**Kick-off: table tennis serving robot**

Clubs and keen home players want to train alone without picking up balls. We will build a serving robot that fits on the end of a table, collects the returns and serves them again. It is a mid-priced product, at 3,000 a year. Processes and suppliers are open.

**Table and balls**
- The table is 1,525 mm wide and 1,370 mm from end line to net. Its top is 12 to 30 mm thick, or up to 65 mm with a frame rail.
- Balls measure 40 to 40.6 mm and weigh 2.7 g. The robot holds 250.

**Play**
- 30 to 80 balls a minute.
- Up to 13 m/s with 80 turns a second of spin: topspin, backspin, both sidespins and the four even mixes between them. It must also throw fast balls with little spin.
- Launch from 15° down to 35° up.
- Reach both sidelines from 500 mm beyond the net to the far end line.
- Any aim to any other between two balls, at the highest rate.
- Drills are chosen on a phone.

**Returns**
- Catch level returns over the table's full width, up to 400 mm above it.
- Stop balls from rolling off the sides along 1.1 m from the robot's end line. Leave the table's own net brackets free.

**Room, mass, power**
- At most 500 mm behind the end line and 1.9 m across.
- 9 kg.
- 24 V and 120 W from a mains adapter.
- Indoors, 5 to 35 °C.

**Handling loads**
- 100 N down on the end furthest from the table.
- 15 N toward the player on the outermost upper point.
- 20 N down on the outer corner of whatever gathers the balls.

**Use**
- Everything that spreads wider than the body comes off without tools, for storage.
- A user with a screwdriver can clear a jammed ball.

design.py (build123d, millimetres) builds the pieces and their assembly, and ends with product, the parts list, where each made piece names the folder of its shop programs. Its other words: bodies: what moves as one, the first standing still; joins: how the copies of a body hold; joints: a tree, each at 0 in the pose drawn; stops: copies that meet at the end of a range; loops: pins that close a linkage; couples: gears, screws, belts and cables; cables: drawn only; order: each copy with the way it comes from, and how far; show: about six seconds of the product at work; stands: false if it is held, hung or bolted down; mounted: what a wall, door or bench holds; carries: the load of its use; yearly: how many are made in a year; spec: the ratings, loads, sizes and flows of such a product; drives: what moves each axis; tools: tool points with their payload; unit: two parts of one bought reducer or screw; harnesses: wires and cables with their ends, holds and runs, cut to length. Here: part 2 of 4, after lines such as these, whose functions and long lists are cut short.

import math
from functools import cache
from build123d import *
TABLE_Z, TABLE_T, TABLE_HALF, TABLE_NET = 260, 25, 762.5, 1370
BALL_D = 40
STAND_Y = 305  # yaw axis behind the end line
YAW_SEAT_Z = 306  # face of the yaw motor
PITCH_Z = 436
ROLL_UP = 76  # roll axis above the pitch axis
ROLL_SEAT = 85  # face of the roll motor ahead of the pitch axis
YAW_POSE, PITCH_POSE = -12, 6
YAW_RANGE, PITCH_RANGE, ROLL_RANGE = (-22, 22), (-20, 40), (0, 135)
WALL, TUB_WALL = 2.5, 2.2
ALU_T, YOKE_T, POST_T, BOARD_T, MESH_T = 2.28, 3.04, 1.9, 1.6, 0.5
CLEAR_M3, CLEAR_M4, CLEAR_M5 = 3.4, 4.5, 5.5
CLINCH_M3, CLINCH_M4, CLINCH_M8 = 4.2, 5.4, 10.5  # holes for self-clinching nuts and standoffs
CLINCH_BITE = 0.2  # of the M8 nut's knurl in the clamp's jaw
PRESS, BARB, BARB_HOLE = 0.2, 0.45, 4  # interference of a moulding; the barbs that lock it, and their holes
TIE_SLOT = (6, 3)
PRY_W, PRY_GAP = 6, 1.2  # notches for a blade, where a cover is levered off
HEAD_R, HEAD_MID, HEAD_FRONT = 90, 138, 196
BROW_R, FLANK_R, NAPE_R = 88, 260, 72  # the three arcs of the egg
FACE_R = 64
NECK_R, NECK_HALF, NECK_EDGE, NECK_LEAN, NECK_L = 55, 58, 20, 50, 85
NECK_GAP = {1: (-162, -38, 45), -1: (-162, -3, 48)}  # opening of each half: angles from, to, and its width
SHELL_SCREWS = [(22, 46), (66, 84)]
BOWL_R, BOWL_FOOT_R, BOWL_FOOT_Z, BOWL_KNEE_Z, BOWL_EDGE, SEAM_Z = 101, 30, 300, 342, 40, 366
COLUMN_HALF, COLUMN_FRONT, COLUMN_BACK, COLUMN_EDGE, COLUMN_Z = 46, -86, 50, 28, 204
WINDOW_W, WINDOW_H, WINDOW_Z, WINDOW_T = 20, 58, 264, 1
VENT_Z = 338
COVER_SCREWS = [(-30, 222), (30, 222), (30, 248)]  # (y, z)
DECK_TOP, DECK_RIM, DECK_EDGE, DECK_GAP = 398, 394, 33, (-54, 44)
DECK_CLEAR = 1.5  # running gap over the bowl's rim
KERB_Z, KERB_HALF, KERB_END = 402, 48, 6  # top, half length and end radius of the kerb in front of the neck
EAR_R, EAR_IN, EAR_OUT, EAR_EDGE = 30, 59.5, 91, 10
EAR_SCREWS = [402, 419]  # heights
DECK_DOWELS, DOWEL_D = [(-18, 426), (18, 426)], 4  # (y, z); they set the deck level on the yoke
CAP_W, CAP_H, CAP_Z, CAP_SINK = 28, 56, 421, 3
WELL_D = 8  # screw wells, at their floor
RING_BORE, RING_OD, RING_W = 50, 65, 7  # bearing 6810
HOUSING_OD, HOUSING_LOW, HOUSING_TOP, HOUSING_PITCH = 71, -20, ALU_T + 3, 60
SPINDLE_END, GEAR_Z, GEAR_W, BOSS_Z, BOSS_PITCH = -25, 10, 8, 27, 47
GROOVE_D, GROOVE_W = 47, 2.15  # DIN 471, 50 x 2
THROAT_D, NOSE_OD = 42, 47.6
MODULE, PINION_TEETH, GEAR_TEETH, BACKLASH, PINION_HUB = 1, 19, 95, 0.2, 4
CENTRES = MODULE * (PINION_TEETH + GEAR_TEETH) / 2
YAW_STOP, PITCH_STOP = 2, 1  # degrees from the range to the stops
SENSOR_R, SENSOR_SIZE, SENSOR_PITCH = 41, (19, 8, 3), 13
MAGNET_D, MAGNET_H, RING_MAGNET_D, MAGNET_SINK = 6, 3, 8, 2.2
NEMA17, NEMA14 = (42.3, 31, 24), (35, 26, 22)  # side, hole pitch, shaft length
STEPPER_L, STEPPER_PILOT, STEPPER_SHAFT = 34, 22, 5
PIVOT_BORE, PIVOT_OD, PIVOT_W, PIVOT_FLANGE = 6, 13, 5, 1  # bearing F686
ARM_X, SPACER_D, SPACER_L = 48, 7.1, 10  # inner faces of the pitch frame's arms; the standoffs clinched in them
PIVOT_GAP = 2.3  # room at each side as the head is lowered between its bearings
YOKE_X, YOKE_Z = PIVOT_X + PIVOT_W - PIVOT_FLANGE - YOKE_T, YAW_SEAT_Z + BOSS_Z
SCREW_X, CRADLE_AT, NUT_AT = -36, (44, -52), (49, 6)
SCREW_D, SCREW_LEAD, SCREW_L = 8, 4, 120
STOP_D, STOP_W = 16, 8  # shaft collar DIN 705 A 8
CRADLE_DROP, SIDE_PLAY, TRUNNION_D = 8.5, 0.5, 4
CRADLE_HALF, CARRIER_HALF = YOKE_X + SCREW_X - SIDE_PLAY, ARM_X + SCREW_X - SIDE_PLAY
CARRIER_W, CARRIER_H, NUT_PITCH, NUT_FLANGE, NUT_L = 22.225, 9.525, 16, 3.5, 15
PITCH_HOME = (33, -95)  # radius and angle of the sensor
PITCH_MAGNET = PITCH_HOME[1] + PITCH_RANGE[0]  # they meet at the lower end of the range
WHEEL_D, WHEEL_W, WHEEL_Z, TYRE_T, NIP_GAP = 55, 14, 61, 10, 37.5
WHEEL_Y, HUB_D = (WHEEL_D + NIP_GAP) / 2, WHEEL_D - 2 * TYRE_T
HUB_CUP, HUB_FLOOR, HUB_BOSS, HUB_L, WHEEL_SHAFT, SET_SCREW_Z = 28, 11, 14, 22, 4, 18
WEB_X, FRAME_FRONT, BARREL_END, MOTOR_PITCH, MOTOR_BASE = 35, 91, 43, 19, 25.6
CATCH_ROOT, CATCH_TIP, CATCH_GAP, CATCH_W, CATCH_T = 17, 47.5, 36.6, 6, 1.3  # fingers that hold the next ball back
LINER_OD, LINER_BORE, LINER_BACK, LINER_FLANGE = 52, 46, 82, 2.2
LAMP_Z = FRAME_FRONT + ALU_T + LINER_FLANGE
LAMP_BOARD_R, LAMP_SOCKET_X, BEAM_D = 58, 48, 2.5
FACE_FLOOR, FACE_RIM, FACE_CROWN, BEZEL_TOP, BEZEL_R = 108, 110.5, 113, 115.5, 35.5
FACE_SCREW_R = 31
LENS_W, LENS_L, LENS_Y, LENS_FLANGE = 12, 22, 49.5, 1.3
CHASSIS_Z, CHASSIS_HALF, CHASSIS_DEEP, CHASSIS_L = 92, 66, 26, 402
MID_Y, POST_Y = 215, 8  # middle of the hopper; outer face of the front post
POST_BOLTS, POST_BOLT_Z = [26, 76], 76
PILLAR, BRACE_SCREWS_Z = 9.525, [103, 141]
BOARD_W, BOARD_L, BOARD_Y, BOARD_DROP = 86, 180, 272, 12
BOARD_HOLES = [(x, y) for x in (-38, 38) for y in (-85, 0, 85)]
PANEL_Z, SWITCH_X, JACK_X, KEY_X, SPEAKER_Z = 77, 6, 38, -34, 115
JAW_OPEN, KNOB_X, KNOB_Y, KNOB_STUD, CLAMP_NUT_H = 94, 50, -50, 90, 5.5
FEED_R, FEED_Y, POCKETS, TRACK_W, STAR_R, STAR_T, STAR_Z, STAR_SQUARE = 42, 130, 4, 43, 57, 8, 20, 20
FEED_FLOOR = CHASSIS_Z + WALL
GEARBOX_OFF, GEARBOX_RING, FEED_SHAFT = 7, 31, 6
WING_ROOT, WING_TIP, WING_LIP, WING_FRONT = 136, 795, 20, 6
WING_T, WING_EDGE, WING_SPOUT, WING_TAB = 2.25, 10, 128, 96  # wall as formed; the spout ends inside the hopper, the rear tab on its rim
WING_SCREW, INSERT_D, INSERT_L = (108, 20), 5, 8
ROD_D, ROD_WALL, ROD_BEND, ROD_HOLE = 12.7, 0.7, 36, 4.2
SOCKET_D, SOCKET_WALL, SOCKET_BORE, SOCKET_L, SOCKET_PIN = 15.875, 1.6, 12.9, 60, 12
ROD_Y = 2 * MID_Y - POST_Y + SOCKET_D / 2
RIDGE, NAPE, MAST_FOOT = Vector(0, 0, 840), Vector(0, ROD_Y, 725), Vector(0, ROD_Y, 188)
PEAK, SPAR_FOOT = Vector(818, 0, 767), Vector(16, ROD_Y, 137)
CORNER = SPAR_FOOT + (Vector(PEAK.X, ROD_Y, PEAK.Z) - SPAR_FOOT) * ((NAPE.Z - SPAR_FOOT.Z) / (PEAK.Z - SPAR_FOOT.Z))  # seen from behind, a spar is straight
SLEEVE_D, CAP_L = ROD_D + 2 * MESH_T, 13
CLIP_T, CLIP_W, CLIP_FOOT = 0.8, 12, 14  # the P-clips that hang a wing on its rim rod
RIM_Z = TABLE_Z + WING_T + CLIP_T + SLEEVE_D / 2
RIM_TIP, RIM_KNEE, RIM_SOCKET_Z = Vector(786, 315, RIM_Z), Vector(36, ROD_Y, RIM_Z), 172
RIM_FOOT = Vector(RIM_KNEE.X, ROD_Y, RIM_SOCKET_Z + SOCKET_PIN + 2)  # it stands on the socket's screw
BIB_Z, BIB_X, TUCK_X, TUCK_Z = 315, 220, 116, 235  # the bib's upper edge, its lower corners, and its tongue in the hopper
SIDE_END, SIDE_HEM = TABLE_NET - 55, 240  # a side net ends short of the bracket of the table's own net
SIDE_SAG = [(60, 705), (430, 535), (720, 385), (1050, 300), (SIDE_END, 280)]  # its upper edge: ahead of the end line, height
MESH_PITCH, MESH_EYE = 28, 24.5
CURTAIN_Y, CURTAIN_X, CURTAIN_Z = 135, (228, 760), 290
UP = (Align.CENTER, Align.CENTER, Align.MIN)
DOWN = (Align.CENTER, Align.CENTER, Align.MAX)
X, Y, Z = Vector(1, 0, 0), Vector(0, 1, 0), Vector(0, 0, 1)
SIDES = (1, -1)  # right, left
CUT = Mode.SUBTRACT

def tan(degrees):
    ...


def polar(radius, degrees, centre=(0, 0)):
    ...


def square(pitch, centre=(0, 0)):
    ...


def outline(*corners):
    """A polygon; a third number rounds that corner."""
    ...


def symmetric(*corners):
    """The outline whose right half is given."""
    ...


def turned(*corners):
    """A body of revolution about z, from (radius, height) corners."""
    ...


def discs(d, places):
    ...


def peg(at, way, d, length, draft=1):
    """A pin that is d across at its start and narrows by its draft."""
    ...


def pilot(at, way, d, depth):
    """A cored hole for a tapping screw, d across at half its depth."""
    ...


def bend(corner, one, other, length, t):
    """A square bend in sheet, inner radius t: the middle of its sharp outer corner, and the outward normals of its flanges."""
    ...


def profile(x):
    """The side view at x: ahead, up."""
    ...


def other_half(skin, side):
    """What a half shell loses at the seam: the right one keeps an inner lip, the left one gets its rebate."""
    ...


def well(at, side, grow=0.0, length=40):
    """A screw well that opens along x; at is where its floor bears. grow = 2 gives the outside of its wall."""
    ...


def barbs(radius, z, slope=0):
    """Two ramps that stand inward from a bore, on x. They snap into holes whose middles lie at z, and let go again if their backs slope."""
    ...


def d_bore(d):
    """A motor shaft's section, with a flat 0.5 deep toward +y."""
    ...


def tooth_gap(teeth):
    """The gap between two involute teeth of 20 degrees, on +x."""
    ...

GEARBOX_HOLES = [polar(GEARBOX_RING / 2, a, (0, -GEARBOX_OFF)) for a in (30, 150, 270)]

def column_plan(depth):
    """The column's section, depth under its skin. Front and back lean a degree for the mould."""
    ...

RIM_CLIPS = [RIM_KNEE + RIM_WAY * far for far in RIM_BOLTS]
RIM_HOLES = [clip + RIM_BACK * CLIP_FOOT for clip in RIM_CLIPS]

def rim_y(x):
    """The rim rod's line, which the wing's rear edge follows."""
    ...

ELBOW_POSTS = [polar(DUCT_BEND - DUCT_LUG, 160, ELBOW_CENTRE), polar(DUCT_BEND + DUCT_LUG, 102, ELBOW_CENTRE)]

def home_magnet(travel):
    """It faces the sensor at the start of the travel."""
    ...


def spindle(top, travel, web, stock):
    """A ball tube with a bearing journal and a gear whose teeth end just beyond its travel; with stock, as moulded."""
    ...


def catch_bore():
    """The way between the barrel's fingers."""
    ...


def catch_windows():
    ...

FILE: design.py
def make_roll_barrel(stock=0):
    """Two springy fingers at its mouth keep the queue from rolling into the wheels when the head aims down."""
    back = THROAT_D / 2 + CATCH_T
    with BuildPart() as fingers:
        add(turned((0, CATCH_ROOT), (back + 0.3, CATCH_ROOT), (back - 0.05, BARREL_END + 0.4), (CATCH_GAP / 2 + CATCH_T, CATCH_TIP), (0, CATCH_TIP)).rotate(Axis.Z, 90))
        add(catch_bore(), mode=CUT)
        with BuildSketch(Plane.YZ):
            add(symmetric((CATCH_W / 2 + 0.5, CATCH_ROOT - 1), (CATCH_W / 2 - 0.5, CATCH_TIP + 1)))
        extrude(amount=NOSE_OD / 2, both=True, mode=Mode.INTERSECT)
    with BuildPart() as barrel:
        add(spindle(BARREL_END, ROLL_RANGE, discs(MODULE * (GEAR_TEETH + 2), [(0, 0)]), stock))
        add(catch_windows(), mode=CUT)
        add(fingers.part)
    return barrel.part


def make_pinion():
    """Driven by the shaft's flat, and pressed on over three crush ribs."""
    with BuildPart() as pinion:
        with BuildSketch():
            Circle(MODULE * (PINION_TEETH / 2 + 1))
            with PolarLocations(0, PINION_TEETH, -90):
                add(tooth_gap(PINION_TEETH), mode=CUT)
            add(d_bore(STEPPER_SHAFT - 0.04), mode=CUT)
            add(discs(0.8, [polar((STEPPER_SHAFT - PRESS + 0.8) / 2, a) for a in (-30, -90, -150)]))
        extrude(amount=GEAR_W)
        add(turned((4.9, 2.5), (6.3, 2.5), (6.4, GEAR_W), (4.8, GEAR_W)), mode=CUT)
        add(peg((0, 0, GEAR_W), Z, 9.6, PINION_HUB))
        extrude(Pos(0, 0, GEAR_W) * d_bore(STEPPER_SHAFT), PINION_HUB, taper=-0.6, mode=CUT)
    return pinion.part


def joint_holes(motor, bolt):
    """What a plate needs for housing, motor and home sensor; the two pilot holes set the gears' centres."""
    housing = discs(HOUSING_OD + 0.1, [(0, 0)]) + discs(bolt, square(HOUSING_PITCH))
    stepper = discs(STEPPER_PILOT + 0.1, [(0, -CENTRES)]) + discs(CLEAR_M3, square(motor[1], (0, -CENTRES)))
    return housing + stepper + [Pos(0, SENSOR_R) * hole for hole in sensor_holes()]


def sensor_holes():
    return discs(2, [(s * SENSOR_PITCH / 2, 0) for s in SIDES])


YAW_TIE = (28, -50)  # floor of the notch where a harness passes the yaw plate


def make_yaw_plate():
    with BuildPart() as plate:
        with BuildSketch():
            add(column_plan(3.5))
            add(joint_holes(NEMA17, CLEAR_M4), mode=CUT)
            with Locations(*[(s * (YAW_TIE[0] + 10), YAW_TIE[1]) for s in SIDES]):
                RectangleRounded(20, 16, 3, mode=CUT)
            SlotCenterPoint((0, SENSOR_R + 5), (0, SENSOR_R + 1), 4.6, mode=CUT)  # way of the sensor's lead
        extrude(amount=ALU_T)
    return plate.part


# ---------------------------------------------------------------- yoke and pitch drive

YOKE_TIE = (38, 16, 368)  # the tab that holds the head harness: middle, outer face, height of the tie
TRUNNION_HOLE, PIVOT_SEAT = TRUNNION_D + 0.1, PIVOT_OD - 0.01


def make_yoke():
    t, half, back, root = YOKE_T, YOKE_TIE[1], 24, YOKE_Z + 2 * YOKE_T
    edge, stay = YOKE_X - t, SCREW_X + CRADLE_HALF + SIDE_PLAY
    u, w = CRADLE_AT[0], PITCH_Z + CRADLE_AT[1]
    tie, crown = YOKE_TIE[0], (PITCH_Z + 12, 18)
    with BuildPart() as yoke:
        with BuildSketch(Plane.XY.offset(YOKE_Z)):
            add(symmetric((edge, -half), (edge, back)))
            RectangleRounded(60, 62, 7)
            add(outline((stay + 2 * t, -28), (stay + 2 * t, -u - 8), (stay + 13, -u - 8, 3), (stay + 36, -28)))
            with Locations((tie, -half)):
                Rectangle(16, 4 * t, mode=CUT)
                with GridLocations(13, 0, 2, 1):
                    Rectangle(3, 4 * t + 4, mode=CUT)  # bend reliefs
            add(discs(NOSE_OD + 0.2, [(0, 0)]) + discs(3.2, square(BOSS_PITCH)), mode=CUT)
        extrude(amount=t)
        for s in SIDES:
            with BuildSketch(profile(s * YOKE_X)):
                add(outline((half, root), (half, root + 12), (back, PITCH_Z - 30, 20), (back, *crown), (-back, *crown), (-back, root)))
                if s < 0:
                    add(outline((0, root + 6), (u + 6, w - 7, 5), (u + 6, w + 5.5, 5), (0, w + 5.5)))
                add(discs(TRUNNION_HOLE, [(u, w)]) if s < 0 else discs(MAGNET_D + 0.1, [polar(PITCH_HOME[0], PITCH_MAGNET, (0, PITCH_Z))]), mode=CUT)
                add(discs(PIVOT_SEAT, [(0, PITCH_Z)]) + discs(3, [(0, z) for z in EAR_SCREWS]) + discs(DOWEL_D + 0.1, DECK_DOWELS), mode=CUT)
            extrude(amount=t, dir=X * s)
            add(bend((s * (YOKE_X + t), (back - half) / 2, YOKE_Z), -Z, X * s, back + half, t))
        with BuildSketch(profile(stay + t)):  # inner stay of the screw motor
            add(outline((u - 8, root), (u + 8, root), (u + 8, w + 6, 7), (u - 8, w + 6, 7)))
            add(discs(TRUNNION_HOLE, [(u, w)]), mode=CUT)
        extrude(amount=t)
        add(bend((stay, -u, YOKE_Z), -Z, -X, 16, t))
        with BuildSketch(Plane((tie, t - half, 0), X, -Y)):  # waisted tab for a cable tie
            add(symmetric((5, root), (5, YOKE_TIE[2] - 3), (3, YOKE_TIE[2] - 2), (3, YOKE_TIE[2] + 2), (5, YOKE_TIE[2] + 3), (5, YOKE_TIE[2] + 6, 1.5)))
        extrude(amount=t)
        add(bend((tie, -half, YOKE_Z), -Z, -Y, 10, t))
    return yoke.part


def make_motor_cradle():
    """The screw motor hangs under it; the origin lies on its trunnions."""
    t, side = YOKE_T, NEMA17[0] - 1
    with BuildPart() as cradle:
        with BuildSketch(Plane.XY.offset(-CRADLE_DROP)):
            RectangleRounded(side, side, 6)
            add(discs(STEPPER_PILOT + 0.2, [(0, 0)]) + discs(CLEAR_M3, square(NEMA17[1])), mode=CUT)
            with GridLocations(2 * CRADLE_HALF, 0, 2, 1):
                Rectangle(4 * t, 16, mode=CUT)
                with GridLocations(0, 19, 1, 2):
                    Rectangle(4 * t + 3, 3, mode=CUT)  # bend reliefs
        extrude(amount=t)
        with BuildSketch(Plane.YZ.offset(CRADLE_HALF - t), Plane.YZ.offset(-CRADLE_HALF)):
            add(symmetric((8, 2 * t - CRADLE_DROP), (8, 5, 6)))
            Circle(1.5, mode=CUT)
        extrude(amount=t)
        add([bend((s * CRADLE_HALF, 0, -CRADLE_DROP), -Z, X * s, 16, t) for s in SIDES])
    return cradle.part


CARRIER_BORE = 10.4


def make_nut_carrier():
    with BuildPart() as carrier:
        Box(2 * CARRIER_HALF, CARRIER_W, CARRIER_H)
        Hole(CARRIER_BORE / 2)
        with GridLocations(0, NUT_PITCH, 1, 2):
            Hole(1.5)
        Cylinder(1.5, 2 * CARRIER_HALF, rotation=(0, 90, 0), mode=CUT)
    return carrier.part


SLEEVE_COLLAR, SLEEVE_OD, SLEEVE_BORE = 0.8, 8, 4.1
SLEEVE_JOURNAL, SLEEVE_END = PIVOT_BORE - 0.01, SLEEVE_COLLAR + PIVOT_W + PIVOT_GAP


def make_pivot_sleeve():
    """Goes through the bearing from outside and seats on the spacer; with it and the cradle's trunnions drawn, the head lifts out of the yoke."""
    with BuildPart() as sleeve:
        Cylinder(SLEEVE_OD / 2, SLEEVE_COLLAR, align=UP)
        Cylinder(SLEEVE_JOURNAL / 2, SLEEVE_END, align=UP)
        chamfer(sleeve.edges().group_by(Axis.Z)[-1], 0.3)
        Hole(SLEEVE_BORE / 2)
    return sleeve.part


ARM_TIE, ROLL_TIE = (38, 62), (20, 54)  # cable ties on the right arm and on top of the web


def make_pitch_frame():
    t, (u, w) = ALU_T, NUT_AT
    root, low, high = ROLL_SEAT - t, ROLL_UP - 24, ROLL_UP + 36
    edge, stay = ARM_X - t, SCREW_X + CARRIER_HALF + SIDE_PLAY
    chin = -stay - 2 * t
    with BuildPart() as frame:
        with BuildSketch(Plane((0, -ROLL_SEAT, ROLL_UP), X, -Y)):
            add(symmetric((chin, w - 5 - ROLL_UP), (chin, -42, 3), (38, -38, 4), (38, low - ROLL_UP), (edge, low - ROLL_UP), (edge, high - ROLL_UP), (38, high - ROLL_UP), (30, ROLL_TIE[1], 4)))
            add(joint_holes(NEMA14, CLINCH_M4), mode=CUT)
        extrude(amount=t)
        for s in SIDES:
            with BuildSketch(profile(s * ARM_X)):
                belly = [(-19, -12, 11), (u + 8, w - 8, 7)] if s < 0 else [(-16, -5, 20), (-16, -PITCH_HOME[0] - 6, 6), (11, -PITCH_HOME[0] - 6, 6), (14, -12, 12)]
                add(outline((root, high), (36, high, 10), *belly, (u + 10, low, 4), (root, low)))
                add(discs(SPACER_D, [(0, 0)]) + discs(CLINCH_M3, SHELL_SCREWS), mode=CUT)
                if s < 0:
                    add(discs(TRUNNION_HOLE, [NUT_AT]), mode=CUT)
                else:
                    add(discs(CLEAR_M3, ELBOW_POSTS), mode=CUT)
                    with Locations(Location(polar(*PITCH_HOME), PITCH_HOME[1] - 90)):
                        add(sensor_holes(), mode=CUT)
                    with Locations(Location(ARM_TIE, NECK_LEAN)), GridLocations(0, 8, 1, 2):
                        SlotOverall(*TIE_SLOT, mode=CUT)
            extrude(amount=t, dir=X * s)
            add(bend((s * (ARM_X + t), -ROLL_SEAT - t, (low + high) / 2), -Y, X * s, high - low, t))
        with BuildSketch(profile(stay + t)):  # inner stay of the nut
            add(outline((root, w - 2), (root, w + 12), (u - 7, w + 8, 6), (u - 7, w - 6, 6), (u + 5, w - 6, 4), (u + 14, w - 2, 4)))
            add(discs(TRUNNION_HOLE, [NUT_AT]), mode=CUT)
        extrude(amount=t)
        add(bend((stay, -ROLL_SEAT - t, w + 5), -Y, -X, 14, t))
    return frame.part


# ---------------------------------------------------------------- rolling head


def make_wheel_frame():
    """Carries both wheel motors and the face."""
    t, half, root = ALU_T, 32, WEB_X - ALU_T
    with BuildPart() as frame:
        with BuildSketch(Plane.YZ.offset(WEB_X)):
            add(symmetric((half, BOSS_Z + 2 * t), (half, WHEEL_Z - 16, 3), (WHEEL_Y + 15, WHEEL_Z - 16, 14), (WHEEL_Y + 15, WHEEL_Z + 16, 14), (half, WHEEL_Z + 16, 3), (half, FRAME_FRONT - t)))
            for s in SIDES:
                with Locations((s * WHEEL_Y, WHEEL_Z)):
                    add(discs(6.2, [(0, 0)]) + discs(3.2, [(0, j * MOTOR_PITCH / 2) for j in SIDES]), mode=CUT)
            with Locations((0, WHEEL_Z - 6)), GridLocations(8, 0, 2, 1):
                SlotOverall(*TIE_SLOT, rotation=90, mode=CUT)
        extrude(amount=t)
        with BuildSketch(Plane.XY.offset(BOSS_Z)):
            add(outline((root, -half), (root, half), (-30, half, 8), (-30, -half, 8)))
            add(discs(NOSE_OD + 0.2, [(0, 0)]) + discs(3.2, square(BOSS_PITCH)), mode=CUT)
        with BuildSketch(Plane.XY.offset(FRAME_FRONT)):
            add(outline((root, -half), (root, half), (-36, half, 10), (-36, -half, 10)))
            add(discs(LINER_OD + 0.3, [(0, 0)]) + discs(CLINCH_M3, FACE_SCREWS), mode=CUT)
            add(discs(6.5, square(BOSS_PITCH)), mode=CUT)  # the driver passes here
        extrude(amount=t)
        add([bend((WEB_X + t, 0, BOSS_Z), X, -Z, 2 * half, t), bend((WEB_X + t, 0, FRAME_FRONT + t), X, Z, 2 * half, t)])
    return frame.part


def wheel_hub_blank():
    with BuildPart() as hub:
        Cylinder(HUB_D / 2, WHEEL_W, align=UP)
        Cylinder(HUB_BOSS / 2, HUB_L, align=UP)
        chamfer(hub.edges().group_by(Axis.Z)[-1], 0.5)
        Cylinder(HUB_CUP / 2, HUB_FLOOR, align=UP, mode=CUT)
        Hole(WHEEL_SHAFT / 2)
    return hub.part


def make_wheel_hub():
    with BuildPart() as hub:
        add(wheel_hub_blank())
        add(peg((0, 0, SET_SCREW_Z), Y, 3, HUB_BOSS, 0), mode=CUT)
    return hub.part


def make_tyre():
    with BuildPart() as tyre:
        with BuildSketch(Plane.XZ):
            with BuildLine():
                tread = ThreePointArc((WHEEL_D / 2 - 0.4, 0), (WHEEL_D / 2, WHEEL_W / 2), (WHEEL_D / 2 - 0.4, WHEEL_W))
                Polyline(tread @ 1, (HUB_D / 2, WHEEL_W), (HUB_D / 2, 0), tread @ 0)
            make_face()
        revolve(axis=Axis.Z)
    return tyre.part


FACE_SCREWS = [polar(FACE_SCREW_R, a) for a in (60, 180, 300)]
BEAM_Z, BEAM_TURN, BEZEL_SNAP = LAMP_Z + BOARD_T + 0.6, 30, FACE_FLOOR + 0.7


def outlet_liner_blank():
    seat = LAMP_Z - LINER_FLANGE
    with BuildPart() as liner:
        with BuildSketch(Plane.XY.offset(seat)):
            Circle(BEZEL_R)
            add(discs(CLEAR_M3, FACE_SCREWS), mode=CUT)
        extrude(amount=LINER_FLANGE)
        add([peg((0, 0, seat), -Z, LINER_OD, seat - LINER_BACK), peg((0, 0, LAMP_Z), Z, LINER_OD, BEZEL_TOP - LAMP_Z, 0.6)])
        add(peg((0, 0, LINER_BACK), Z, LINER_BORE, BEZEL_TOP - LINER_BACK, -1.5), mode=CUT)
    return liner.part


def make_outlet_liner():
    with BuildPart() as liner:
        add(outlet_liner_blank())
        add(peg((-LINER_OD / 2 - 1, 0, BEAM_Z), X, BEAM_D, LINER_OD + 2, 0).rotate(Axis.Z, BEAM_TURN), mode=CUT)  # the beam that counts shots
        add(peg((-LINER_OD / 2 - 1, 0, BEZEL_SNAP), X, BARB_HOLE, LINER_OD + 2, 0), mode=CUT)
    return liner.part


def make_lamp_board():
    with BuildPart() as board:
        with BuildSketch():
            Circle(LAMP_BOARD_R)
            add(discs(LINER_OD + 0.6, [(0, 0)]) + discs(3.2, FACE_SCREWS), mode=CUT)
        extrude(amount=BOARD_T)
    return board.part


FACE_FALL = math.degrees(math.atan2(FACE_CROWN - FACE_RIM, FACE_R - BEZEL_R))
LENS_SEATS = [Rot(0, 0, turn) * Pos(0, LENS_Y, FACE_CROWN - 2 - (LENS_Y - BEZEL_R) * tan(FACE_FALL)) * Rot(-FACE_FALL, 0, 0) for turn in (0, 180)]


def make_face_disc():
    bore, recess, fall = LINER_OD / 2 + 0.1, BEZEL_R + 0.2, 2 * tan(FACE_FALL)
    front = [(bore, FACE_FLOOR), (recess, FACE_FLOOR), (recess + 0.1, FACE_CROWN), (FACE_R - 0.1, FACE_RIM, 1), (FACE_R, FACE_FLOOR - 2)]
    back = [(FACE_R - 1.9, FACE_FLOOR - 2), (FACE_R - 2, FACE_RIM - 2 + fall), (BEZEL_R + 2, FACE_CROWN - 2 - fall), (BEZEL_R + 1.9, FACE_FLOOR - 2), (bore, FACE_FLOOR - 2)]
    with BuildPart() as face:
        add(turned(*front, *back))
        add([peg((x, y, FACE_FLOOR - 1), -Z, 6.8, FACE_FLOOR - 1 - LAMP_Z - BOARD_T) for x, y in FACE_SCREWS])
        add([pilot((x, y, LAMP_Z), Z, CLEAR_M3, FACE_FLOOR - LAMP_Z) for x, y in FACE_SCREWS], mode=CUT)
        with BuildSketch(Plane.XY.offset(LAMP_Z)):
            with GridLocations(0, 2 * LENS_Y, 1, 2):
                SlotOverall(LENS_L, LENS_W, rotation=90)
        extrude(amount=BEZEL_TOP - LAMP_Z, mode=CUT)
    return face.part


def make_lamp_lens():
    with BuildPart() as lens:
        with BuildSketch():
            RectangleRounded(LENS_W + 4, LENS_L + 0.6, 4)
        extrude(amount=-LENS_FLANGE)
        with BuildSketch():
            SlotOverall(LENS_L - 0.4, LENS_W - 0.3, rotation=90)
        extrude(amount=2.2, taper=5)
    return lens.part


def bezel_notches():
    """A blade goes in here, just above the face and beside each barb."""
    with BuildPart() as notches:
        with BuildSketch(Plane.XY.offset(FACE_FLOOR)), GridLocations(2 * BEZEL_R, 0, 2, 1):
            Rectangle(6, PRY_W + 0.5)
        extrude(amount=FACE_CROWN + PRY_GAP - FACE_FLOOR, taper=2)
    return notches.part


def make_bezel():
    """Snaps on the liner's nose and hides the face screws; it is levered off to reach the tyres."""
    grip, roof = LINER_OD / 2 - (FACE_FLOOR - LAMP_Z) * tan(0.6), BEZEL_TOP - 1.8
    with BuildPart() as bezel:
        add(turned((grip, FACE_FLOOR), (BEZEL_R, FACE_FLOOR), (BEZEL_R - 0.15, BEZEL_TOP, 2.4), (grip + 0.08, BEZEL_TOP)))
        add(barbs(grip, BEZEL_SNAP, 55))
        add(turned((FACE_SCREW_R - 3.2, FACE_FLOOR), (FACE_SCREW_R + 3.1, FACE_FLOOR), (FACE_SCREW_R + 2.95, roof, 1), (FACE_SCREW_R - 3.05, roof, 0.5)), mode=CUT)
        add(bezel_notches(), mode=CUT)
    return bezel.part


# ---------------------------------------------------------------- the white shells


def egg(depth):
    """The head's body of three tangent arcs about the roll axis."""
    flank_centre = (HEAD_MID, HEAD_R - FLANK_R)
    turn = 180 - math.degrees(math.asin((FLANK_R - HEAD_R) / (FLANK_R - NAPE_R)))
    nape_centre = polar(FLANK_R - NAPE_R, turn, flank_centre)
    brow = math.degrees(math.acos((HEAD_FRONT - HEAD_MID - depth) / (BROW_R - depth)))
    with BuildPart() as body:
        with BuildSketch(Plane((0, 0, ROLL_UP), -Y, -X)):
            with BuildLine():
                front = CenterArc((HEAD_MID, HEAD_R - BROW_R), BROW_R - depth, brow, 90 - brow)
                CenterArc(flank_centre, FLANK_R - depth, 90, turn - 90)
                back = CenterArc((nape_centre[0], 0), NAPE_R - depth, turn, 180 - turn)
                Polyline(back @ 1, (HEAD_FRONT + 14 - depth, 0), front @ 0)
            make_face()
        revolve(axis=Axis((0, 0, ROLL_UP), Y))
    return body.part


def pill(plane, length, radius, width, edge):
    """A slab with round ends that rises from the plane with draft, its far edge rounded; it runs from the origin along x."""
    with BuildPart() as slab:
        with BuildSketch(plane), Locations((length / 2, 0)):
            SlotCenterToCenter(length, 2 * radius)
        extrude(amount=width, taper=1)
        fillet(slab.faces().sort_by(Axis(plane.origin, plane.z_dir))[-1].edges(), edge)
    return slab.part


@cache
def head_skin(depth):
    cheek = pill(Plane((0, 0, 0), (0, *polar(1, 180 - NECK_LEAN)), X), NECK_L, NECK_R - depth, NECK_HALF - depth, NECK_EDGE - depth)
    return egg(depth) + (cheek + cheek.mirror(Plane.YZ))


def head_openings(side):
    """The face, and under the neck the way for throat, harness and screw."""
    start, end, width = NECK_GAP[side]
    with BuildPart() as openings:
        with BuildSketch(profile(-3 * side)):
            add(outline((0, -10), polar(70, start), polar(100, -120), polar(100, -60), polar(72, end)))
        extrude(amount=-side * (width + 3), taper=1)
        add(peg((0, 8 - HEAD_FRONT, ROLL_UP), -Y, 2 * FACE_R + 2, 30, 0))
    return openings.part


def head_wells(side, grow):
    return [well((side * (ARM_X + ALU_T), -u, w), side, grow) for u, w in SHELL_SCREWS]


def head_shell(side):
    with BuildPart() as shell:
        add(head_skin(0))
        add(head_skin(WALL) - head_wells(side, 2), mode=CUT)
        for cutter in (*other_half(head_skin, side), head_openings(side), head_wells(side, 0)):
            add(cutter, mode=CUT)
        add([peg((0, -u, w), X * side, CLEAR_M3, HEAD_R, 0) for u, w in SHELL_SCREWS], mode=CUT)
        add(peg((0, 0, 0), X * side, SLEEVE_OD + 1, HEAD_R, 0), mode=CUT)
    return shell.part


def make_right_head_shell():
    return head_shell(1)


def make_left_head_shell():
    return head_shell(-1)


@cache
def deck_skin(depth):
    """The turning lid of the bowl, with an ear on each side."""
    low, radius = SEAM_Z + DECK_CLEAR - depth, BOWL_R - depth
    dome = turned((0, low - 8), (radius, low - 8), (radius, DECK_RIM - depth, DECK_EDGE - depth), (20, DECK_TOP - depth), (0, DECK_TOP - depth)).rotate(Axis.Z, 180)
    dome = dome.rotate(Axis((0, 0, SEAM_Z), Y), 0.7).split(Plane.XY.offset(low)).split(Plane.YZ)  # each half leans outward for its mould
    ear = pill(Plane((EAR_IN - depth, 0, PITCH_Z), -Z, X), 90, EAR_R - depth, EAR_OUT - EAR_IN, EAR_EDGE - depth)
    half = dome + ear.split(Plane.XY.offset(SEAM_Z + 4))
    return half + half.mirror(Plane.YZ)


def deck_opening():
    with BuildPart() as opening:
        with BuildSketch(Plane.XY.offset(SEAM_Z)):
            add(symmetric((0, DECK_GAP[0] - 1), (EAR_IN + 0.2, DECK_GAP[0], 10), (EAR_IN + 0.2, DECK_GAP[1], 10), (0, DECK_GAP[1] + 1)))
        extrude(amount=PITCH_Z + EAR_R + 2 - SEAM_Z)
    return opening.part


def deck_kerb(side):
    """It stands along the opening's front edge and keeps returned balls from getting under the raised neck."""
    front = DECK_GAP[0] - 1 - WALL
    with BuildPart() as kerb:
        with BuildSketch(Plane.YZ), Locations((front, KERB_Z)):
            Rectangle(3 * WALL, 2 * KERB_END, align=(Align.MIN, Align.MAX))
        extrude(amount=side * KERB_HALF, taper=1)
        fillet(kerb.faces().sort_by(Axis((0, 0, 0), X * side))[-1].edges().sort_by(Axis.Z)[-1], KERB_END)
    return kerb.part


def ear_pocket(side, grow):
    """The oval recess in an ear and the two screw wells under it."""
    with BuildPart() as pocket:
        with BuildSketch(Plane((side * (EAR_OUT - CAP_SINK - grow), 0, CAP_Z), Z, X * side)):
            SlotOverall(CAP_H + 2 * grow, CAP_W + 2 * grow)
        extrude(amount=10)
        add([well((side * (YOKE_X + YOKE_T), 0, z), side, grow, 28) for z in EAR_SCREWS])
    return pocket.part


def deck_dowels(side):
    """Two dowels, each on a cross of ribs that bears on the yoke's upright."""
    with BuildPart() as dowels:
        for size in ((8, 1.2), (1.2, 8)):
            with BuildSketch(*[Plane((side * (YOKE_X + YOKE_T), y, z), Y, X * side) for y, z in DECK_DOWELS]):
                Rectangle(*size)
            extrude(amount=EAR_OUT - YOKE_X, taper=-0.6)
        add([peg((side * (YOKE_X + 0.4), y, z), X * side, DOWEL_D - 0.05, EAR_OUT - YOKE_X, -0.55) for y, z in DECK_DOWELS])
        chamfer(dowels.edges().group_by(Axis((0, 0, 0), X * side))[0], 0.5)
    return dowels.part


def deck_half(side):
    with BuildPart() as deck:
        add(deck_skin(0))
        add(deck_kerb(side))
        add(deck_skin(WALL) - ear_pocket(side, 2) - deck_dowels(side), mode=CUT)
        for cutter in (deck_opening(), *other_half(deck_skin, side), ear_pocket(side, 0)):
            add(cutter, mode=CUT)
        add([peg((side * YOKE_X, 0, z), X * side, CLEAR_M3, 10, 0) for z in EAR_SCREWS], mode=CUT)
    return deck.part


def make_right_deck():
    return deck_half(1)


def make_left_deck():
    return deck_half(-1)


def cap_relief():
    """A blade gets behind the cap here, at its lower end."""
    with BuildPart() as relief:
        with BuildSketch(), Locations((-CAP_H / 2, 0)):
            Rectangle(7, PRY_W + 1)
        extrude(amount=0.8, taper=3)
    return relief.part


def make_ear_cap():
    """Its two hollow pegs press into the ear's screw wells on crush ribs."""
    mouth = WELL_D + 2 * (EAR_OUT - CAP_SINK - YOKE_X - YOKE_T - 2) * tan(1)
    with BuildPart() as cap:
        with BuildSketch():
            SlotOverall(CAP_H - 0.5, CAP_W - 0.5)
        extrude(amount=1.8)
        fillet(cap.edges().group_by(Axis.Z)[-1], 0.8)
        with Locations((-CAP_H / 2, 0, 0)):
            Box(3 * PRY_GAP, PRY_W, 2 * CAP_SINK, mode=CUT)
        add(cap_relief(), mode=CUT)
        add([peg((z - CAP_Z, 0, 0), -Z, mouth - 0.2, 6) for z in EAR_SCREWS])
        add([peg((*polar((mouth + PRESS - 1.2) / 2, a, (z - CAP_Z, 0)), 0), -Z, 1.2, 5) for z in EAR_SCREWS for a in range(30, 360, 60)])
        add([peg((z - CAP_Z, 0, 0), -Z, mouth - 2.6, 6, -1) for z in EAR_SCREWS], mode=CUT)
    return cap.part


@cache
def pedestal_skin(depth):
    """Column and bowl."""
    radius, top = BOWL_R - depth, SEAM_Z + depth
    with BuildPart() as skin:
        add(turned((0, BOWL_FOOT_Z + 1.16 * depth), (BOWL_FOOT_R, BOWL_FOOT_Z + 1.16 * depth), (radius, BOWL_KNEE_Z + 0.57 * depth, BOWL_EDGE - depth), (radius, top), (0, top)).rotate(Axis.Z, 90))
        with BuildSketch(Plane.XY.offset(COLUMN_Z - depth)):
            add(column_plan(depth))
        extrude(amount=SEAM_Z - 6 - COLUMN_Z)
    return skin.part


def pedestal_openings():
    with BuildPart() as openings:
        with BuildSketch(Plane.XZ.offset(-COLUMN_FRONT - 8)):
            with Locations((0, WINDOW_Z)):
                SlotOverall(WINDOW_H, WINDOW_W, rotation=90)
            with Locations((0, VENT_Z)):
                SlotOverall(12, 7, rotation=90)
        extrude(amount=25)
    return openings.part


def pedestal_wells(side, grow):
    return [well((side * (HOUSING_PITCH + PILLAR) / 2, y, z), side, grow) for y, z in COVER_SCREWS]


def pedestal_half(side):
    with BuildPart() as half:
        add(pedestal_skin(0))
        add(pedestal_skin(WALL) - pedestal_wells(side, 2), mode=CUT)
        for cutter in (*other_half(pedestal_skin, side), pedestal_openings(), pedestal_wells(side, 0)):
            add(cutter, mode=CUT)
        add([peg((0, y, z), X * side, CLEAR_M3, COLUMN_HALF, 0) for y, z in COVER_SCREWS], mode=CUT)
    return half.part


def make_right_pedestal():
    return pedestal_half(1)


def make_left_pedestal():
    return pedestal_half(-1)


def make_window():
    with BuildPart() as window:
        with BuildSketch():
            RectangleRounded(WINDOW_W + 12, WINDOW_H + 12, 6)
        extrude(amount=WINDOW_T)
    return window.part


def make_main_board():
    with BuildPart() as board:
        with BuildSketch():
            Rectangle(BOARD_W, BOARD_L)
            add(discs(3.2, BOARD_HOLES), mode=CUT)
        extrude(amount=BOARD_T)
    return board.part


# ---------------------------------------------------------------- rods and net


def handed(point, side):
    return Vector(side * point.X, point.Y, point.Z)


def plane_of(corners, side=1):
    """The plane through the first three corners: origin on the first, x toward the second."""
    a, b, c = (handed(p, side) for p in corners[:3])
    return Plane(a, b - a, (b - a).cross(c - a))


def laid_flat(corners):
    return [tuple(plane_of(corners).to_local_coords(p))[:2] for p in corners]


MAST, SPAR, RIM_ROD = (MAST_FOOT, NAPE, RIDGE), (SPAR_FOOT, CORNER, PEAK), (RIM_FOOT, RIM_KNEE, RIM_TIP)
SPAR_WAY = (CORNER - SPAR_FOOT).normalized()
SOCKETS = [Plane(MAST_FOOT, Y, Z), *[Plane(handed(SPAR_FOOT, s), Y, handed(SPAR_WAY, s)) for s in SIDES], *[Plane((s * RIM_KNEE.X, ROD_Y, RIM_SOCKET_Z), Y, Z) for s in SIDES]]
SOCKET_PINS = [socket.origin + socket.z_dir * SOCKET_PIN for socket in SOCKETS]


def make_rod_socket():
    with BuildPart() as socket:
        Cylinder(SOCKET_D / 2, SOCKET_L, align=UP)
        Hole(SOCKET_BORE / 2)
        add(peg((-SOCKET_D, 0, SOCKET_PIN), X, ROD_HOLE, 2 * SOCKET_D, 0), mode=CUT)
    return socket.part


def rod(corners, pinned):
    """A tube with one bend, lying flat. The thumb screw that pins it in its socket crosses it in the plane of the bend."""
    with BuildPart() as tube:
        with BuildLine() as path:
            FilletPolyline(*laid_flat(corners), radius=ROD_BEND)
        with BuildSketch(Plane.YZ):
            Circle(ROD_D / 2)
            Circle(ROD_D / 2 - ROD_WALL, mode=CUT)
        sweep(path=path.line)
        if pinned:
            add(peg((SOCKET_PIN, -ROD_D, 0), Y, ROD_HOLE, 2 * ROD_D, 0), mode=CUT)
    return tube.part


def make_mast_rod():
    return rod(MAST, pinned=True)


def make_spar_rod():
    return rod(SPAR, pinned=True)


def make_rim_rod():
    return rod(RIM_ROD, pinned=False)


def on_plane(corners, point, way):
    """Where the line through the point meets the plane of the corners."""
    plane = plane_of(corners)
    return Vector(point) + way * ((plane.origin - Vector(point)).dot(plane.z_dir) / way.dot(plane.z_dir))


CROSSING = SPAR_FOOT + SPAR_WAY * ((BIB_Z - SPAR_FOOT.Z) / SPAR_WAY.Z)  # the net leaves the spar
BIB_CORNER, BIB_TOP = Vector(BIB_X, rim_y(BIB_X), RIM_Z), Vector(0, ROD_Y, BIB_Z)
BIB_PLANE = (handed(CROSSING, -1), CROSSING, BIB_CORNER)
TUCK = [on_plane(BIB_PLANE, (x, 0, z), Y) for x, z in ((BIB_X, TABLE_Z + WING_T + 1), (TUCK_X, TABLE_Z + WING_T + 1), (TUCK_X, TUCK_Z))]
HEEL = Vector(TABLE_HALF + 6, 0, TABLE_Z + WING_T)  # from here the side net's hem lies along the table's edge
SIDE_PLANE = (HEEL, PEAK, Vector(HEEL.X, -TABLE_NET, HEEL.Z))
PANELS = {  # corners
    "back": (NAPE, CORNER, CROSSING, BIB_TOP),
    "skirt": (CROSSING, RIM_TIP, CORNER),
    "gusset": (BIB_CORNER, RIM_TIP, CROSSING),
    "bib": (*BIB_PLANE, *TUCK, *[handed(p, -1) for p in (*reversed(TUCK), BIB_CORNER)]),
    "gable": (CORNER, PEAK, HEEL),
    "end": (RIM_TIP, CORNER, HEEL),
    "roof": (RIDGE, NAPE, CORNER),
    "visor": (CORNER, PEAK, RIDGE),
}
CURTAIN = (*[Vector(x, CURTAIN_Y, CURTAIN_Z) for x in CURTAIN_X], *[on_plane((CORNER, PEAK, RIDGE), (x, CURTAIN_Y, 0), Z) - Z * 0.3 for x in reversed(CURTAIN_X)])
LEGS = [(handed(a, s), handed(b, s)) for tube in (MAST, SPAR, RIM_ROD) for a, b in zip(tube, tube[1:]) for s in SIDES]
RELIEFS = [(PEAK, 17), (RIDGE, 17), *[(clip, 12) for clip in RIM_CLIPS]]  # mesh is cut away round caps and clips
HEM_CORDS = [(RIDGE + X * ROD_D / 2, PEAK - X * ROD_D / 2), (PEAK - Z * ROD_D / 2, HEEL + Z * 2)]  # bound into the edges of the net's mouth


def reliefs(corners):
    """What a panel loses where a sleeved rod lies in its plane or passes through it, and round caps and clips."""
    plane = plane_of(corners)
    cuts = [discs(2 * radius, [(p.X, p.Y)])[0] for p, radius in ((plane.to_local_coords(p), radius) for p, radius in RELIEFS) if abs(p.Z) < SLEEVE_D]
    for leg in LEGS:
        a, b = (plane.to_local_coords(p) for p in leg)
        rise = b.Z - a.Z or 1e-9
        start, end = (a + (b - a) * min(max((s * SLEEVE_D / 2 - a.Z) / rise, 0), 1) for s in SIDES)
        if (end - start).length > 0.1:
            with BuildSketch(mode=Mode.PRIVATE) as slot, Locations(tuple((start + end) / 2)[:2]):
                run = end - start
                SlotCenterToCenter(math.hypot(run.X, run.Y) + 1, SLEEVE_D, math.degrees(math.atan2(run.Y, run.X)))
            cuts.append(slot.sketch)
    return cuts


def panel(name):
    with BuildPart() as mesh:
        with BuildSketch():
            add(outline(*laid_flat(PANELS[name])))
            for relief in reliefs(PANELS[name]):
                add(relief, mode=CUT)
        extrude(amount=MESH_T / 2, both=True)
    return mesh.part


def make_back_net():
    return panel("back")


def make_skirt_net():
    return panel("skirt")


def make_gusset_net():
    return panel("gusset")


def make_bib_net():
    """Leads the balls from the middle of the back wall over the hopper's rim."""
    return panel("bib")


def make_gable_net():
    return panel("gable")


def make_end_net():
    return panel("end")


def make_roof_net():
    return panel("roof")


def make_visor_net():
    return panel("visor")


def make_curtain():
    """Hangs free before the back net and takes the speed off the returns."""
    flat = laid_flat(CURTAIN)
    width, height = flat[2]
    with BuildPart() as curtain:
        with BuildSketch():
            add(outline(*flat))
            with Locations((width / 2, height / 2)), GridLocations(MESH_PITCH, MESH_PITCH, int(width / MESH_PITCH), int(height / MESH_PITCH)):
                Rectangle(MESH_EYE, MESH_EYE, mode=CUT)
        extrude(amount=MESH_T)
    return curtain.part


def make_side_net():
    edge = [on_plane(SIDE_PLANE, (0, -ahead, z), X) for ahead, z in (*SIDE_SAG, (SIDE_SAG[-1][0], SIDE_HEM), (WING_LIP + 4, SIDE_HEM), (WING_LIP + 4, HEEL.Z))]
    heel, peak, _, *flat = laid_flat((*SIDE_PLANE, *edge))
    with BuildPart() as mesh:
        with BuildSketch():
            add(outline(heel, peak, (*flat[0], 200), *[(*p, 1000) for p in flat[1:4]], *flat[4:]))
            add(reliefs(SIDE_PLANE), mode=CUT)
        extrude(amount=MESH_T / 2, both=True)
    return mesh.part


# ---------------------------------------------------------------- bought parts

PAN_HEADS = {2: (4, 1.6), 2.9: (5.5, 2.4), 3: (5.6, 2.4), 4: (8, 3.1), 5: (9.5, 3.7)}


@cache
def make_screw(d=3, length=6):
    """ISO 7045 with a cross recess; 2.9 is a tapping screw."""
    head, high = PAN_HEADS[d]
    tip, point = (0.38 * d, 0.12 * d) if d == round(d) else (0.1 * d, 0.8 * d)
    with BuildPart() as screw:
        add(turned((0, -length), (tip, -length), (d / 2, point - length), (d / 2, 0), (head / 2, 0), (head / 2, 0.5 * high), (0.31 * head, high), (0, high)))
        with Locations((0, 0, high)), PolarLocations(0, 2, 0, 180):
            Box(0.5 * head, 0.12 * head, high, mode=CUT)
    return screw.part

@cache
def make_cap_screw():
    """ISO 4762 M4 x 16."""
    with BuildPart() as screw:
        add(turned((0, -16), (1.5, -16), (2, -15.5), (2, 0), (3.5, 0), (3.5, 3.6), (3.15, 4), (0, 4)))
        with BuildSketch(Plane.XY.offset(4)):
            RegularPolygon(1.5, 6, major_radius=False)
        extrude(amount=-2.2, mode=CUT)
    return screw.part


@cache
def make_set_screw(d=3, length=5):
    with BuildPart() as screw:
        add(turned((0, -length), (0.38 * d, -length), (d / 2, 0.12 * d - length), (d / 2, 0), (0, 0)))
        with BuildSketch():
            RegularPolygon(d / 4, 6, major_radius=False)
        extrude(amount=-1.6, mode=CUT)
    return screw.part


def make_trunnion_screw(shoulder=3):
    with BuildPart() as screw:
        add(turned((0, -4), (1.2, -4), (1.5, -3.7), (1.5, 0), (TRUNNION_D / 2, 0), (TRUNNION_D / 2, shoulder), (3.5, shoulder), (3.5, shoulder + 2.5), (0, shoulder + 2.5)))
        with BuildSketch(Plane.XY.offset(shoulder + 2.5)):
            RegularPolygon(1, 6, major_radius=False)
        extrude(amount=-1.5, mode=CUT)
    return screw.part


def hexagon(flats, bore, length):
    with BuildPart() as nut:
        with BuildSketch():
            RegularPolygon(flats / 2, 6, major_radius=False)
            Circle(bore / 2, mode=CUT)
        extrude(amount=length)
    return nut.part


def ring(bore, outer, low, high):
    with BuildPart() as part:
        add(turned((bore / 2, low), (outer / 2, low), (outer / 2, high), (bore / 2, high)))
    return part.part


def make_clinch_nut(d=4):
    shank, body, high = {3: (CLINCH_M3, 6.3, 1.5), 4: (CLINCH_M4, 7.9, 2), 8: (CLINCH_M8 + CLINCH_BITE, 12.7, CLAMP_NUT_H)}[d]
    with BuildPart() as nut:
        add([ring(d, body, 0, high), ring(d, shank, -0.9, 0)])
    return nut.part


@cache
def make_thumb_screw(length=8, high=3.5):
    """M4 with a knurled head: low to DIN 653, or on a collar to DIN 464."""
    with BuildPart() as screw:
        add(turned((0, -length), (1.5, -length), (2, 0.5 - length), (2, 0), (4, 0), (4, high), (0, high)))
        with BuildSketch(Plane.XY.offset(high)):
            Circle(8)
            with PolarLocations(8.2, 24):
                Circle(0.6, mode=CUT)
        extrude(amount=-3.5)
    return screw.part


def make_pivot_outer_ring():
    with BuildPart() as outer:
        add([ring(8.3, PIVOT_OD, 0.3, PIVOT_W - 0.3), ring(11, PIVOT_OD, 0, PIVOT_W), ring(11, PIVOT_OD + 2, PIVOT_W - PIVOT_FLANGE, PIVOT_W)])
    return outer.part


def make_joint_outer_ring():
    """With its balls and shields."""
    with BuildPart() as outer:
        add([ring(55.3, RING_OD, 0.5, RING_W - 0.5), ring(61.5, RING_OD, 0, RING_W)])
    return outer.part


def make_circlip():
    inner = GROOVE_D / 2
    with BuildPart() as clip:
        with BuildSketch():
            with Locations((0, 1)):
                Circle(inner + 4.1)
            Rectangle(16.3, inner + 6.9, align=(Align.CENTER, Align.MAX))
            Circle(inner + 6.9, mode=Mode.INTERSECT)
            Circle(inner, mode=CUT)
            Rectangle(6.3, 2 * inner, align=(Align.CENTER, Align.MAX), mode=CUT)
            add(discs(2.5, [(s * 5.65, -27.3) for s in SIDES]), mode=CUT)
        extrude(amount=-2)
    return clip.part


def stepper_slice(side, top, length):
    with BuildPart() as block:
        with Locations((0, 0, top)):
            Box(side, side, length, align=DOWN)
        chamfer(block.edges().filter_by(Axis.Z), 4.5)
    return block.part


@cache
def make_stepper_caps(size=NEMA17):
    with BuildPart() as caps:
        add([stepper_slice(size[0], 0, 8), stepper_slice(size[0], 9 - STEPPER_L, 9)])
        Cylinder(STEPPER_PILOT / 2, 2, align=UP)
        Cylinder(STEPPER_SHAFT / 2 + 0.03, 14, mode=CUT)
        add([peg((x, y, 0), -Z, 3, 4.5, 0) for x, y in square(size[1])], mode=CUT)
    return caps.part


@cache
def make_stepper_stator(size=NEMA17):
    return stepper_slice(size[0], -8, STEPPER_L - 17)


def d_shaft(d, length, flat):
    with BuildPart() as shaft:
        add(peg((0, 0, -5.9), Z, d, length - flat + 5.9, 0))
        extrude(d_bore(d), length)
    return shaft.part


def make_lead_screw():
    with BuildPart() as screw:
        add(turned((0, -6.9), (STEPPER_SHAFT / 2, -6.9), (STEPPER_SHAFT / 2, 2.1), (SCREW_D / 2, 2.1), (SCREW_D / 2, SCREW_L - 1), (SCREW_D / 2 - 1, SCREW_L), (0, SCREW_L)))
    return screw.part


def make_lead_nut():
    with BuildPart() as nut:
        add([ring(SCREW_D, 22, -NUT_FLANGE, 0), ring(SCREW_D, CARRIER_BORE - 0.2, 0, NUT_L - NUT_FLANGE)])
        with PolarLocations(NUT_PITCH / 2, 4):
            Hole(1.75)
    return nut.part


def make_stop_collar():
    with BuildPart() as collar:
        Cylinder(STOP_D / 2, STOP_W)
        Hole(SCREW_D / 2)
        add(peg((0, 0, 0), Y, 4, STOP_D, 0), mode=CUT)
    return collar.part


GEAR_MOTOR_L = 68


def make_gear_motor():
    with BuildPart() as motor:
        with Locations((0, -GEARBOX_OFF, 0)):
            Cylinder(18.5, 26.5, align=DOWN)
            Cylinder(17.25, 57.3, align=DOWN)
            Cylinder(16, GEAR_MOTOR_L, align=DOWN)  # encoder under its cap
        Cylinder(6, 6, align=UP)
        Cylinder(FEED_SHAFT / 2 + 0.03, 12, mode=CUT)
        add([peg((x, y, 0), -Z, 3, 3.2, 0) for x, y in GEARBOX_HOLES], mode=CUT)
    return motor.part


WHEEL_SEAT = WEB_X + WHEEL_W / 2 - HUB_L  # the motor's length, from its base to the hub


def make_wheel_stator():
    with BuildPart() as stator:
        add([ring(4.06, MOTOR_BASE, 0, 4.5), ring(4.06, 9, 0, WHEEL_SEAT - 2.6), ring(4.06, 22, 6, WHEEL_SEAT - 4)])
        add([peg((s * MOTOR_PITCH / 2, 0, 0), Z, 3, 4.5, 0) for s in SIDES], mode=CUT)
    return stator.part


def make_wheel_rotor():
    with BuildPart() as rotor:
        add([ring(22.5, 27.9, 5, WHEEL_SEAT - 1), ring(0, 27.9, WHEEL_SEAT - 2.5, WHEEL_SEAT - 1), ring(0, 12, WHEEL_SEAT - 1, WHEEL_SEAT), ring(0, WHEEL_SHAFT, 0.5, WHEEL_SEAT + 1)])
        with Locations((0, 0, WHEEL_SEAT)), PolarLocations(8.7, 6):
            Cylinder(2.2, 6, mode=CUT)
        extrude(Pos(0, 0, WHEEL_SEAT) * d_bore(WHEEL_SHAFT), HUB_L - HUB_FLOOR + 1)
    return rotor.part


def make_home_sensor():
    with BuildPart() as sensor:
        with BuildSketch():
            RectangleRounded(*SENSOR_SIZE[:2], 3)
            add(discs(2.2, [(s * SENSOR_PITCH / 2, 0) for s in SIDES]), mode=CUT)
        extrude(amount=SENSOR_SIZE[2])
    return sensor.part


def make_loudspeaker():
    with BuildPart() as speaker:
        add(turned((0, -5.5), (8.5, -5.5), (8.5, -3.5), (16.7, -3.5), (17.1, -1.2), (20, -1.2), (20, 0), (17.4, 0), (6, -2.2), (0, -0.8)))
    return speaker.part


def make_power_socket():
    with BuildPart() as socket:
        add(turned((0, -14), (6, -14), (6, 0), (6.9, 0), (6.9, 2), (3.15, 2), (3.15, -8), (1.2, -8), (1.2, 1), (0, 1)))
        with Locations((0, 0, -14), (0, -4, -14)):
            Box(2.2, 0.4, 4.5, align=DOWN)
    return socket.part


def make_pairing_key():
    with BuildPart() as key:
        add(turned((0, -14), (6, -14), (6, 0), (7, 0), (6.5, 1.5), (4.2, 1.5), (4.2, 2.5), (0, 2.5)))
        with Locations((0, 2, -14), (0, -2, -14)):
            Box(2, 0.4, 4.5, align=DOWN)
    return key.part


def make_power_switch():
    with BuildPart() as switch:
        Box(21, 15, 2, align=UP)
        Box(19, 12.7, 11, align=DOWN)
        with Locations((3.5, 0, -11), (-3.5, 0, -11)):
            Box(0.8, 4.8, 6.1, align=DOWN)
        with BuildSketch(Plane.XZ):
            add(outline((-8.3, 2), (8.3, 2), (8.3, 5.1), (-8.3, 3)))
        extrude(amount=5, both=True)
    return switch.part


def make_star_knob():
    with BuildPart() as knob:
        with BuildSketch(Plane.XY.offset(13)) as star:
            Circle(20)
            with PolarLocations(22.4, 7):
                Circle(6, mode=CUT)
            fillet(star.vertices(), 2.4)
        extrude(amount=13)
        Cylinder(7, 13, align=UP)
        Cylinder(4, KNOB_STUD, align=DOWN)
    return knob.part


def make_rod_cap():
    bore, outer = ROD_D / 2 - 0.14, ROD_D / 2 + 1.5
    with BuildPart() as cap:
        add(turned((0, 0), (bore, 0), (bore, -CAP_L), (outer, -CAP_L), (outer, 6, 6), (0, 6)))
    return cap.part


@cache
def make_rod_plug():
    shank = ROD_D / 2 - ROD_WALL + PRESS / 2
    with BuildPart() as plug:
        add(turned((0, -10), (shank - 0.5, -10), (shank, -8), (shank, 0), (ROD_D / 2, 0), (ROD_D / 2, 2.5, 2), (0, 2.5)))
    return plug.part


def make_rim_clip():
    """The rod runs along x through the origin, and the foot lies toward +y."""
    outer = SLEEVE_D / 2 + CLIP_T
    with BuildPart() as clip:
        with BuildSketch(Plane.YZ):
            Circle(outer)
            with Locations((0, -outer)):
                Rectangle(CLIP_FOOT + 6, 2 * CLIP_T, align=Align.MIN)
            Circle(SLEEVE_D / 2, mode=CUT)
        extrude(amount=CLIP_W / 2, both=True)
        with Locations((0, CLIP_FOOT)):
            Hole(CLEAR_M4 / 2)
    return clip.part


def make_net_clip():
    """Grips the table's edge with a hand screw, from 9 to 67 thick; its tail (x = 0) is sewn to the net."""
    tail, t, jaw = HEEL.X - TABLE_HALF - MESH_T / 2, 3, -70
    tip, screw = tail + 18, tail + 10
    with BuildPart() as clip:
        with BuildSketch(Plane.XZ):
            add(outline((0, 0), (0, t), (tip, t, 2), (tip, 0), (tail, 0), (tail, jaw), (tip, jaw), (tip, jaw - t, 2), (tail - t, jaw - t), (tail - t, 0)))
        extrude(amount=8, both=True)
        add([peg((1.7, s * 4, 0), Z, 1.4, t, 0) for s in SIDES], mode=CUT)  # for the thread
        add(peg((screw, 0, jaw - 0.5), -Z, 10, 5, 0))  # boss
        add(Pos(screw, 0, -TABLE_T) * turned((0, -77), (7, -77), (7, -67), (3, -67), (3, -3), (5, -3), (5, 0), (0, 0)))
    return clip.part


CLIP_OUT = 4.2


def make_edge_clip():
    """Pushed on a sheet's edge at x = 0; a cable tie goes round its bridge."""
    with BuildPart() as clip:
        with BuildSketch(Plane.XZ):
            add(outline((-6, -1.5), (CLIP_OUT, -1.5, 1), (CLIP_OUT, ALU_T + 1.5, 1), (-6, ALU_T + 1.5)))
            Rectangle(6, ALU_T, align=(Align.MAX, Align.MIN), mode=CUT)
            with Locations((2.2, ALU_T / 2)):
                Rectangle(1.6, 3.4, mode=CUT)
        extrude(amount=4, both=True)
    return clip.part


def make_ball():
    with BuildPart() as ball:
        Sphere(BALL_D / 2)
    return ball.part


# ---------------------------------------------------------------- where the pieces stand


def at(point, way=Z, across=None):
    """A place whose z axis points that way."""
    return Location(Plane(point, across, way) if across else Plane(point, z_dir=way))


def spot(frame, *point):
    return [round(v, 3) for v in (frame * Pos(*point)).position]


def heading(frame, way=Z):
    return [round(v, 6) for v in (frame * Pos(way)).position - frame.position]


WORLD = Location()
TURNED_ROUND = Pos(0, 2 * MID_Y, 0) * Rot(0, 0, 180)
FEED = Pos(-FEED_R, FEED_Y, FEED_FLOOR)
FEED_MOTOR = Pos(-FEED_R, FEED_Y, CHASSIS_Z - ALU_T)
BOARD = at((0, BOARD_Y, CHASSIS_Z - BOARD_DROP), -Z, -X)
PANEL = at((0, 2 * MID_Y - POST_Y, PANEL_Z), Y, X)
SPEAKER = PANEL * Pos(0, PANEL_Z - SPEAKER_Z, -POST_T)
STAND = Pos(0, STAND_Y, 0)
YAW = STAND * Rot(0, 0, YAW_POSE)
YAW_SEAT, YAW_GEAR = STAND * Pos(0, 0, YAW_SEAT_Z), YAW * Pos(0, 0, YAW_SEAT_Z)
HINGE = YAW * Pos(0, 0, PITCH_Z)
HEAD = HINGE * Rot(-PITCH_POSE, 0, 0)
ROLL = HEAD * Pos(0, -ROLL_SEAT, ROLL_UP) * Rot(90, 0, 0)
GEAR_RATIO = GEAR_TEETH / PINION_TEETH
YAW_MOTOR, ROLL_MOTOR = YAW_SEAT * Pos(0, -CENTRES, 0), ROLL * Pos(0, -CENTRES, 0)
YAW_ROTOR = YAW_MOTOR * Rot(0, 0, -GEAR_RATIO * YAW_POSE)
WHEEL_MOTORS = [ROLL * at((WEB_X, s * WHEEL_Y, WHEEL_Z), -X, Z * s) for s in SIDES]
WHEELS = [motor * at((0, 0, WEB_X + WHEEL_W / 2), -Z, -X) for motor in WHEEL_MOTORS]
PITCH_SENSOR = HEAD * Rot(-PITCH_HOME[1], 0, 0) * at((ARM_X + ALU_T, -PITCH_HOME[0], 0), X, Z)
YAW_SENSOR, ROLL_SENSOR = (seat * Pos(0, SENSOR_R, ALU_T) for seat in (YAW_SEAT, ROLL))
GEAR_MAGNETS = [YAW_GEAR * home_magnet(YAW_RANGE), ROLL * home_magnet(ROLL_RANGE)]
EDGE_CLIPS = [*[YAW_SEAT * at((s * YAW_TIE[0], YAW_TIE[1], 0), Z, X * s) for s in SIDES], ROLL * at((*ROLL_TIE, 0), Z, Y)]
SHOES = [at((s * KNOB_X, KNOB_Y, TABLE_Z - TABLE_T), -Z) for s in SIDES]


def screw_line(pitch):
    """Lean of the lead screw, and the nut's distance from the cradle's trunnions."""
    nut = Vector(NUT_AT).rotate(Axis.Z, pitch) - Vector(CRADLE_AT)
    return math.degrees(math.atan2(nut.X, nut.Y)), nut.length


SCREW_LEAN, NUT_OUT = screw_line(PITCH_POSE)
CRADLE = HINGE * Pos(SCREW_X, -CRADLE_AT[0], CRADLE_AT[1]) * Rot(SCREW_LEAN, 0, 0)
CARRIER = CRADLE * Pos(0, 0, NUT_OUT)
PITCH_STOPS = (PITCH_RANGE[0] - PITCH_STOP, PITCH_RANGE[1] + PITCH_STOP)  # the nut meets a collar before the shells meet
NUT_ENDS = (-PAN_HEADS[3][1] - STOP_W / 2, NUT_L + STOP_W / 2)  # from the face of its flange to the middle of each collar
STOP_COLLARS = [CRADLE * Pos(0, 0, screw_line(stop)[1] - CARRIER_H / 2 - NUT_FLANGE + end) for stop, end in zip(PITCH_STOPS, NUT_ENDS)]
POST_SEATS = [at((s * CHASSIS_HALF, MID_Y + end * (y - MID_Y), POST_BOLT_Z), X * s) for s in SIDES for end in SIDES for y in POST_BOLTS]
RIM_SEATS = [Pos(s * hole.X, hole.Y, TABLE_Z) for s in SIDES for hole in RIM_HOLES]
WING_SEATS = [Pos(s * WING_SCREW[0], WING_SCREW[1], TABLE_Z) for s in SIDES]
ROD_TIPS = [at(RIDGE, RIDGE - NAPE), *[at(handed(PEAK, s), handed(PEAK - CORNER, s)) for s in SIDES]]
RIM_TIPS = [at(handed(RIM_TIP, s), handed(RIM_TIP - RIM_KNEE, s)) for s in SIDES]
SLEEVES = {  # the rod, the ends of a seam on it with the length that stays bare at each, and the panels that are sewn all along the sleeve
    "Net sleeve": ("Mast rod", (BIB_TOP, 0), (NAPE, ROD_BEND), ["Back net"]),
    "Ridge sleeve": ("Mast rod", (NAPE, ROD_BEND), (RIDGE, CAP_L + 1), ["Roof net"]),
    "Spar sleeve": ("Spar rod", (CROSSING, 0), (CORNER, ROD_BEND), ["Back net", "Skirt net"]),
    "Peak sleeve": ("Spar rod", (CORNER, ROD_BEND), (PEAK, CAP_L + 1), ["Gable net", "Visor net"]),
    "Rim sleeve": ("Rim rod", (BIB_CORNER, 0), (RIM_TIP, 0), ["Gusset net"]),
}


def sleeves(name):
    """The copies of a sleeve, in place."""
    _, (a, first), (b, last), _ = SLEEVES[name]
    tube = ring(ROD_D - 0.3, SLEEVE_D, first, (b - a).length - last)
    return [at(handed(a, s), handed(b - a, s)) * tube for s in (SIDES if a.X else SIDES[:1])]


def pair(corners):
    return [Location(plane_of(corners, s)) for s in SIDES]


if __name__ == "__main__":
    clinch_nut, small_nut, home_sensor, circlip = make_clinch_nut(4), make_clinch_nut(3), make_home_sensor(), make_circlip()
    outer_ring, inner_ring = make_joint_outer_ring(), ring(RING_BORE, 55.2, 0, RING_W)
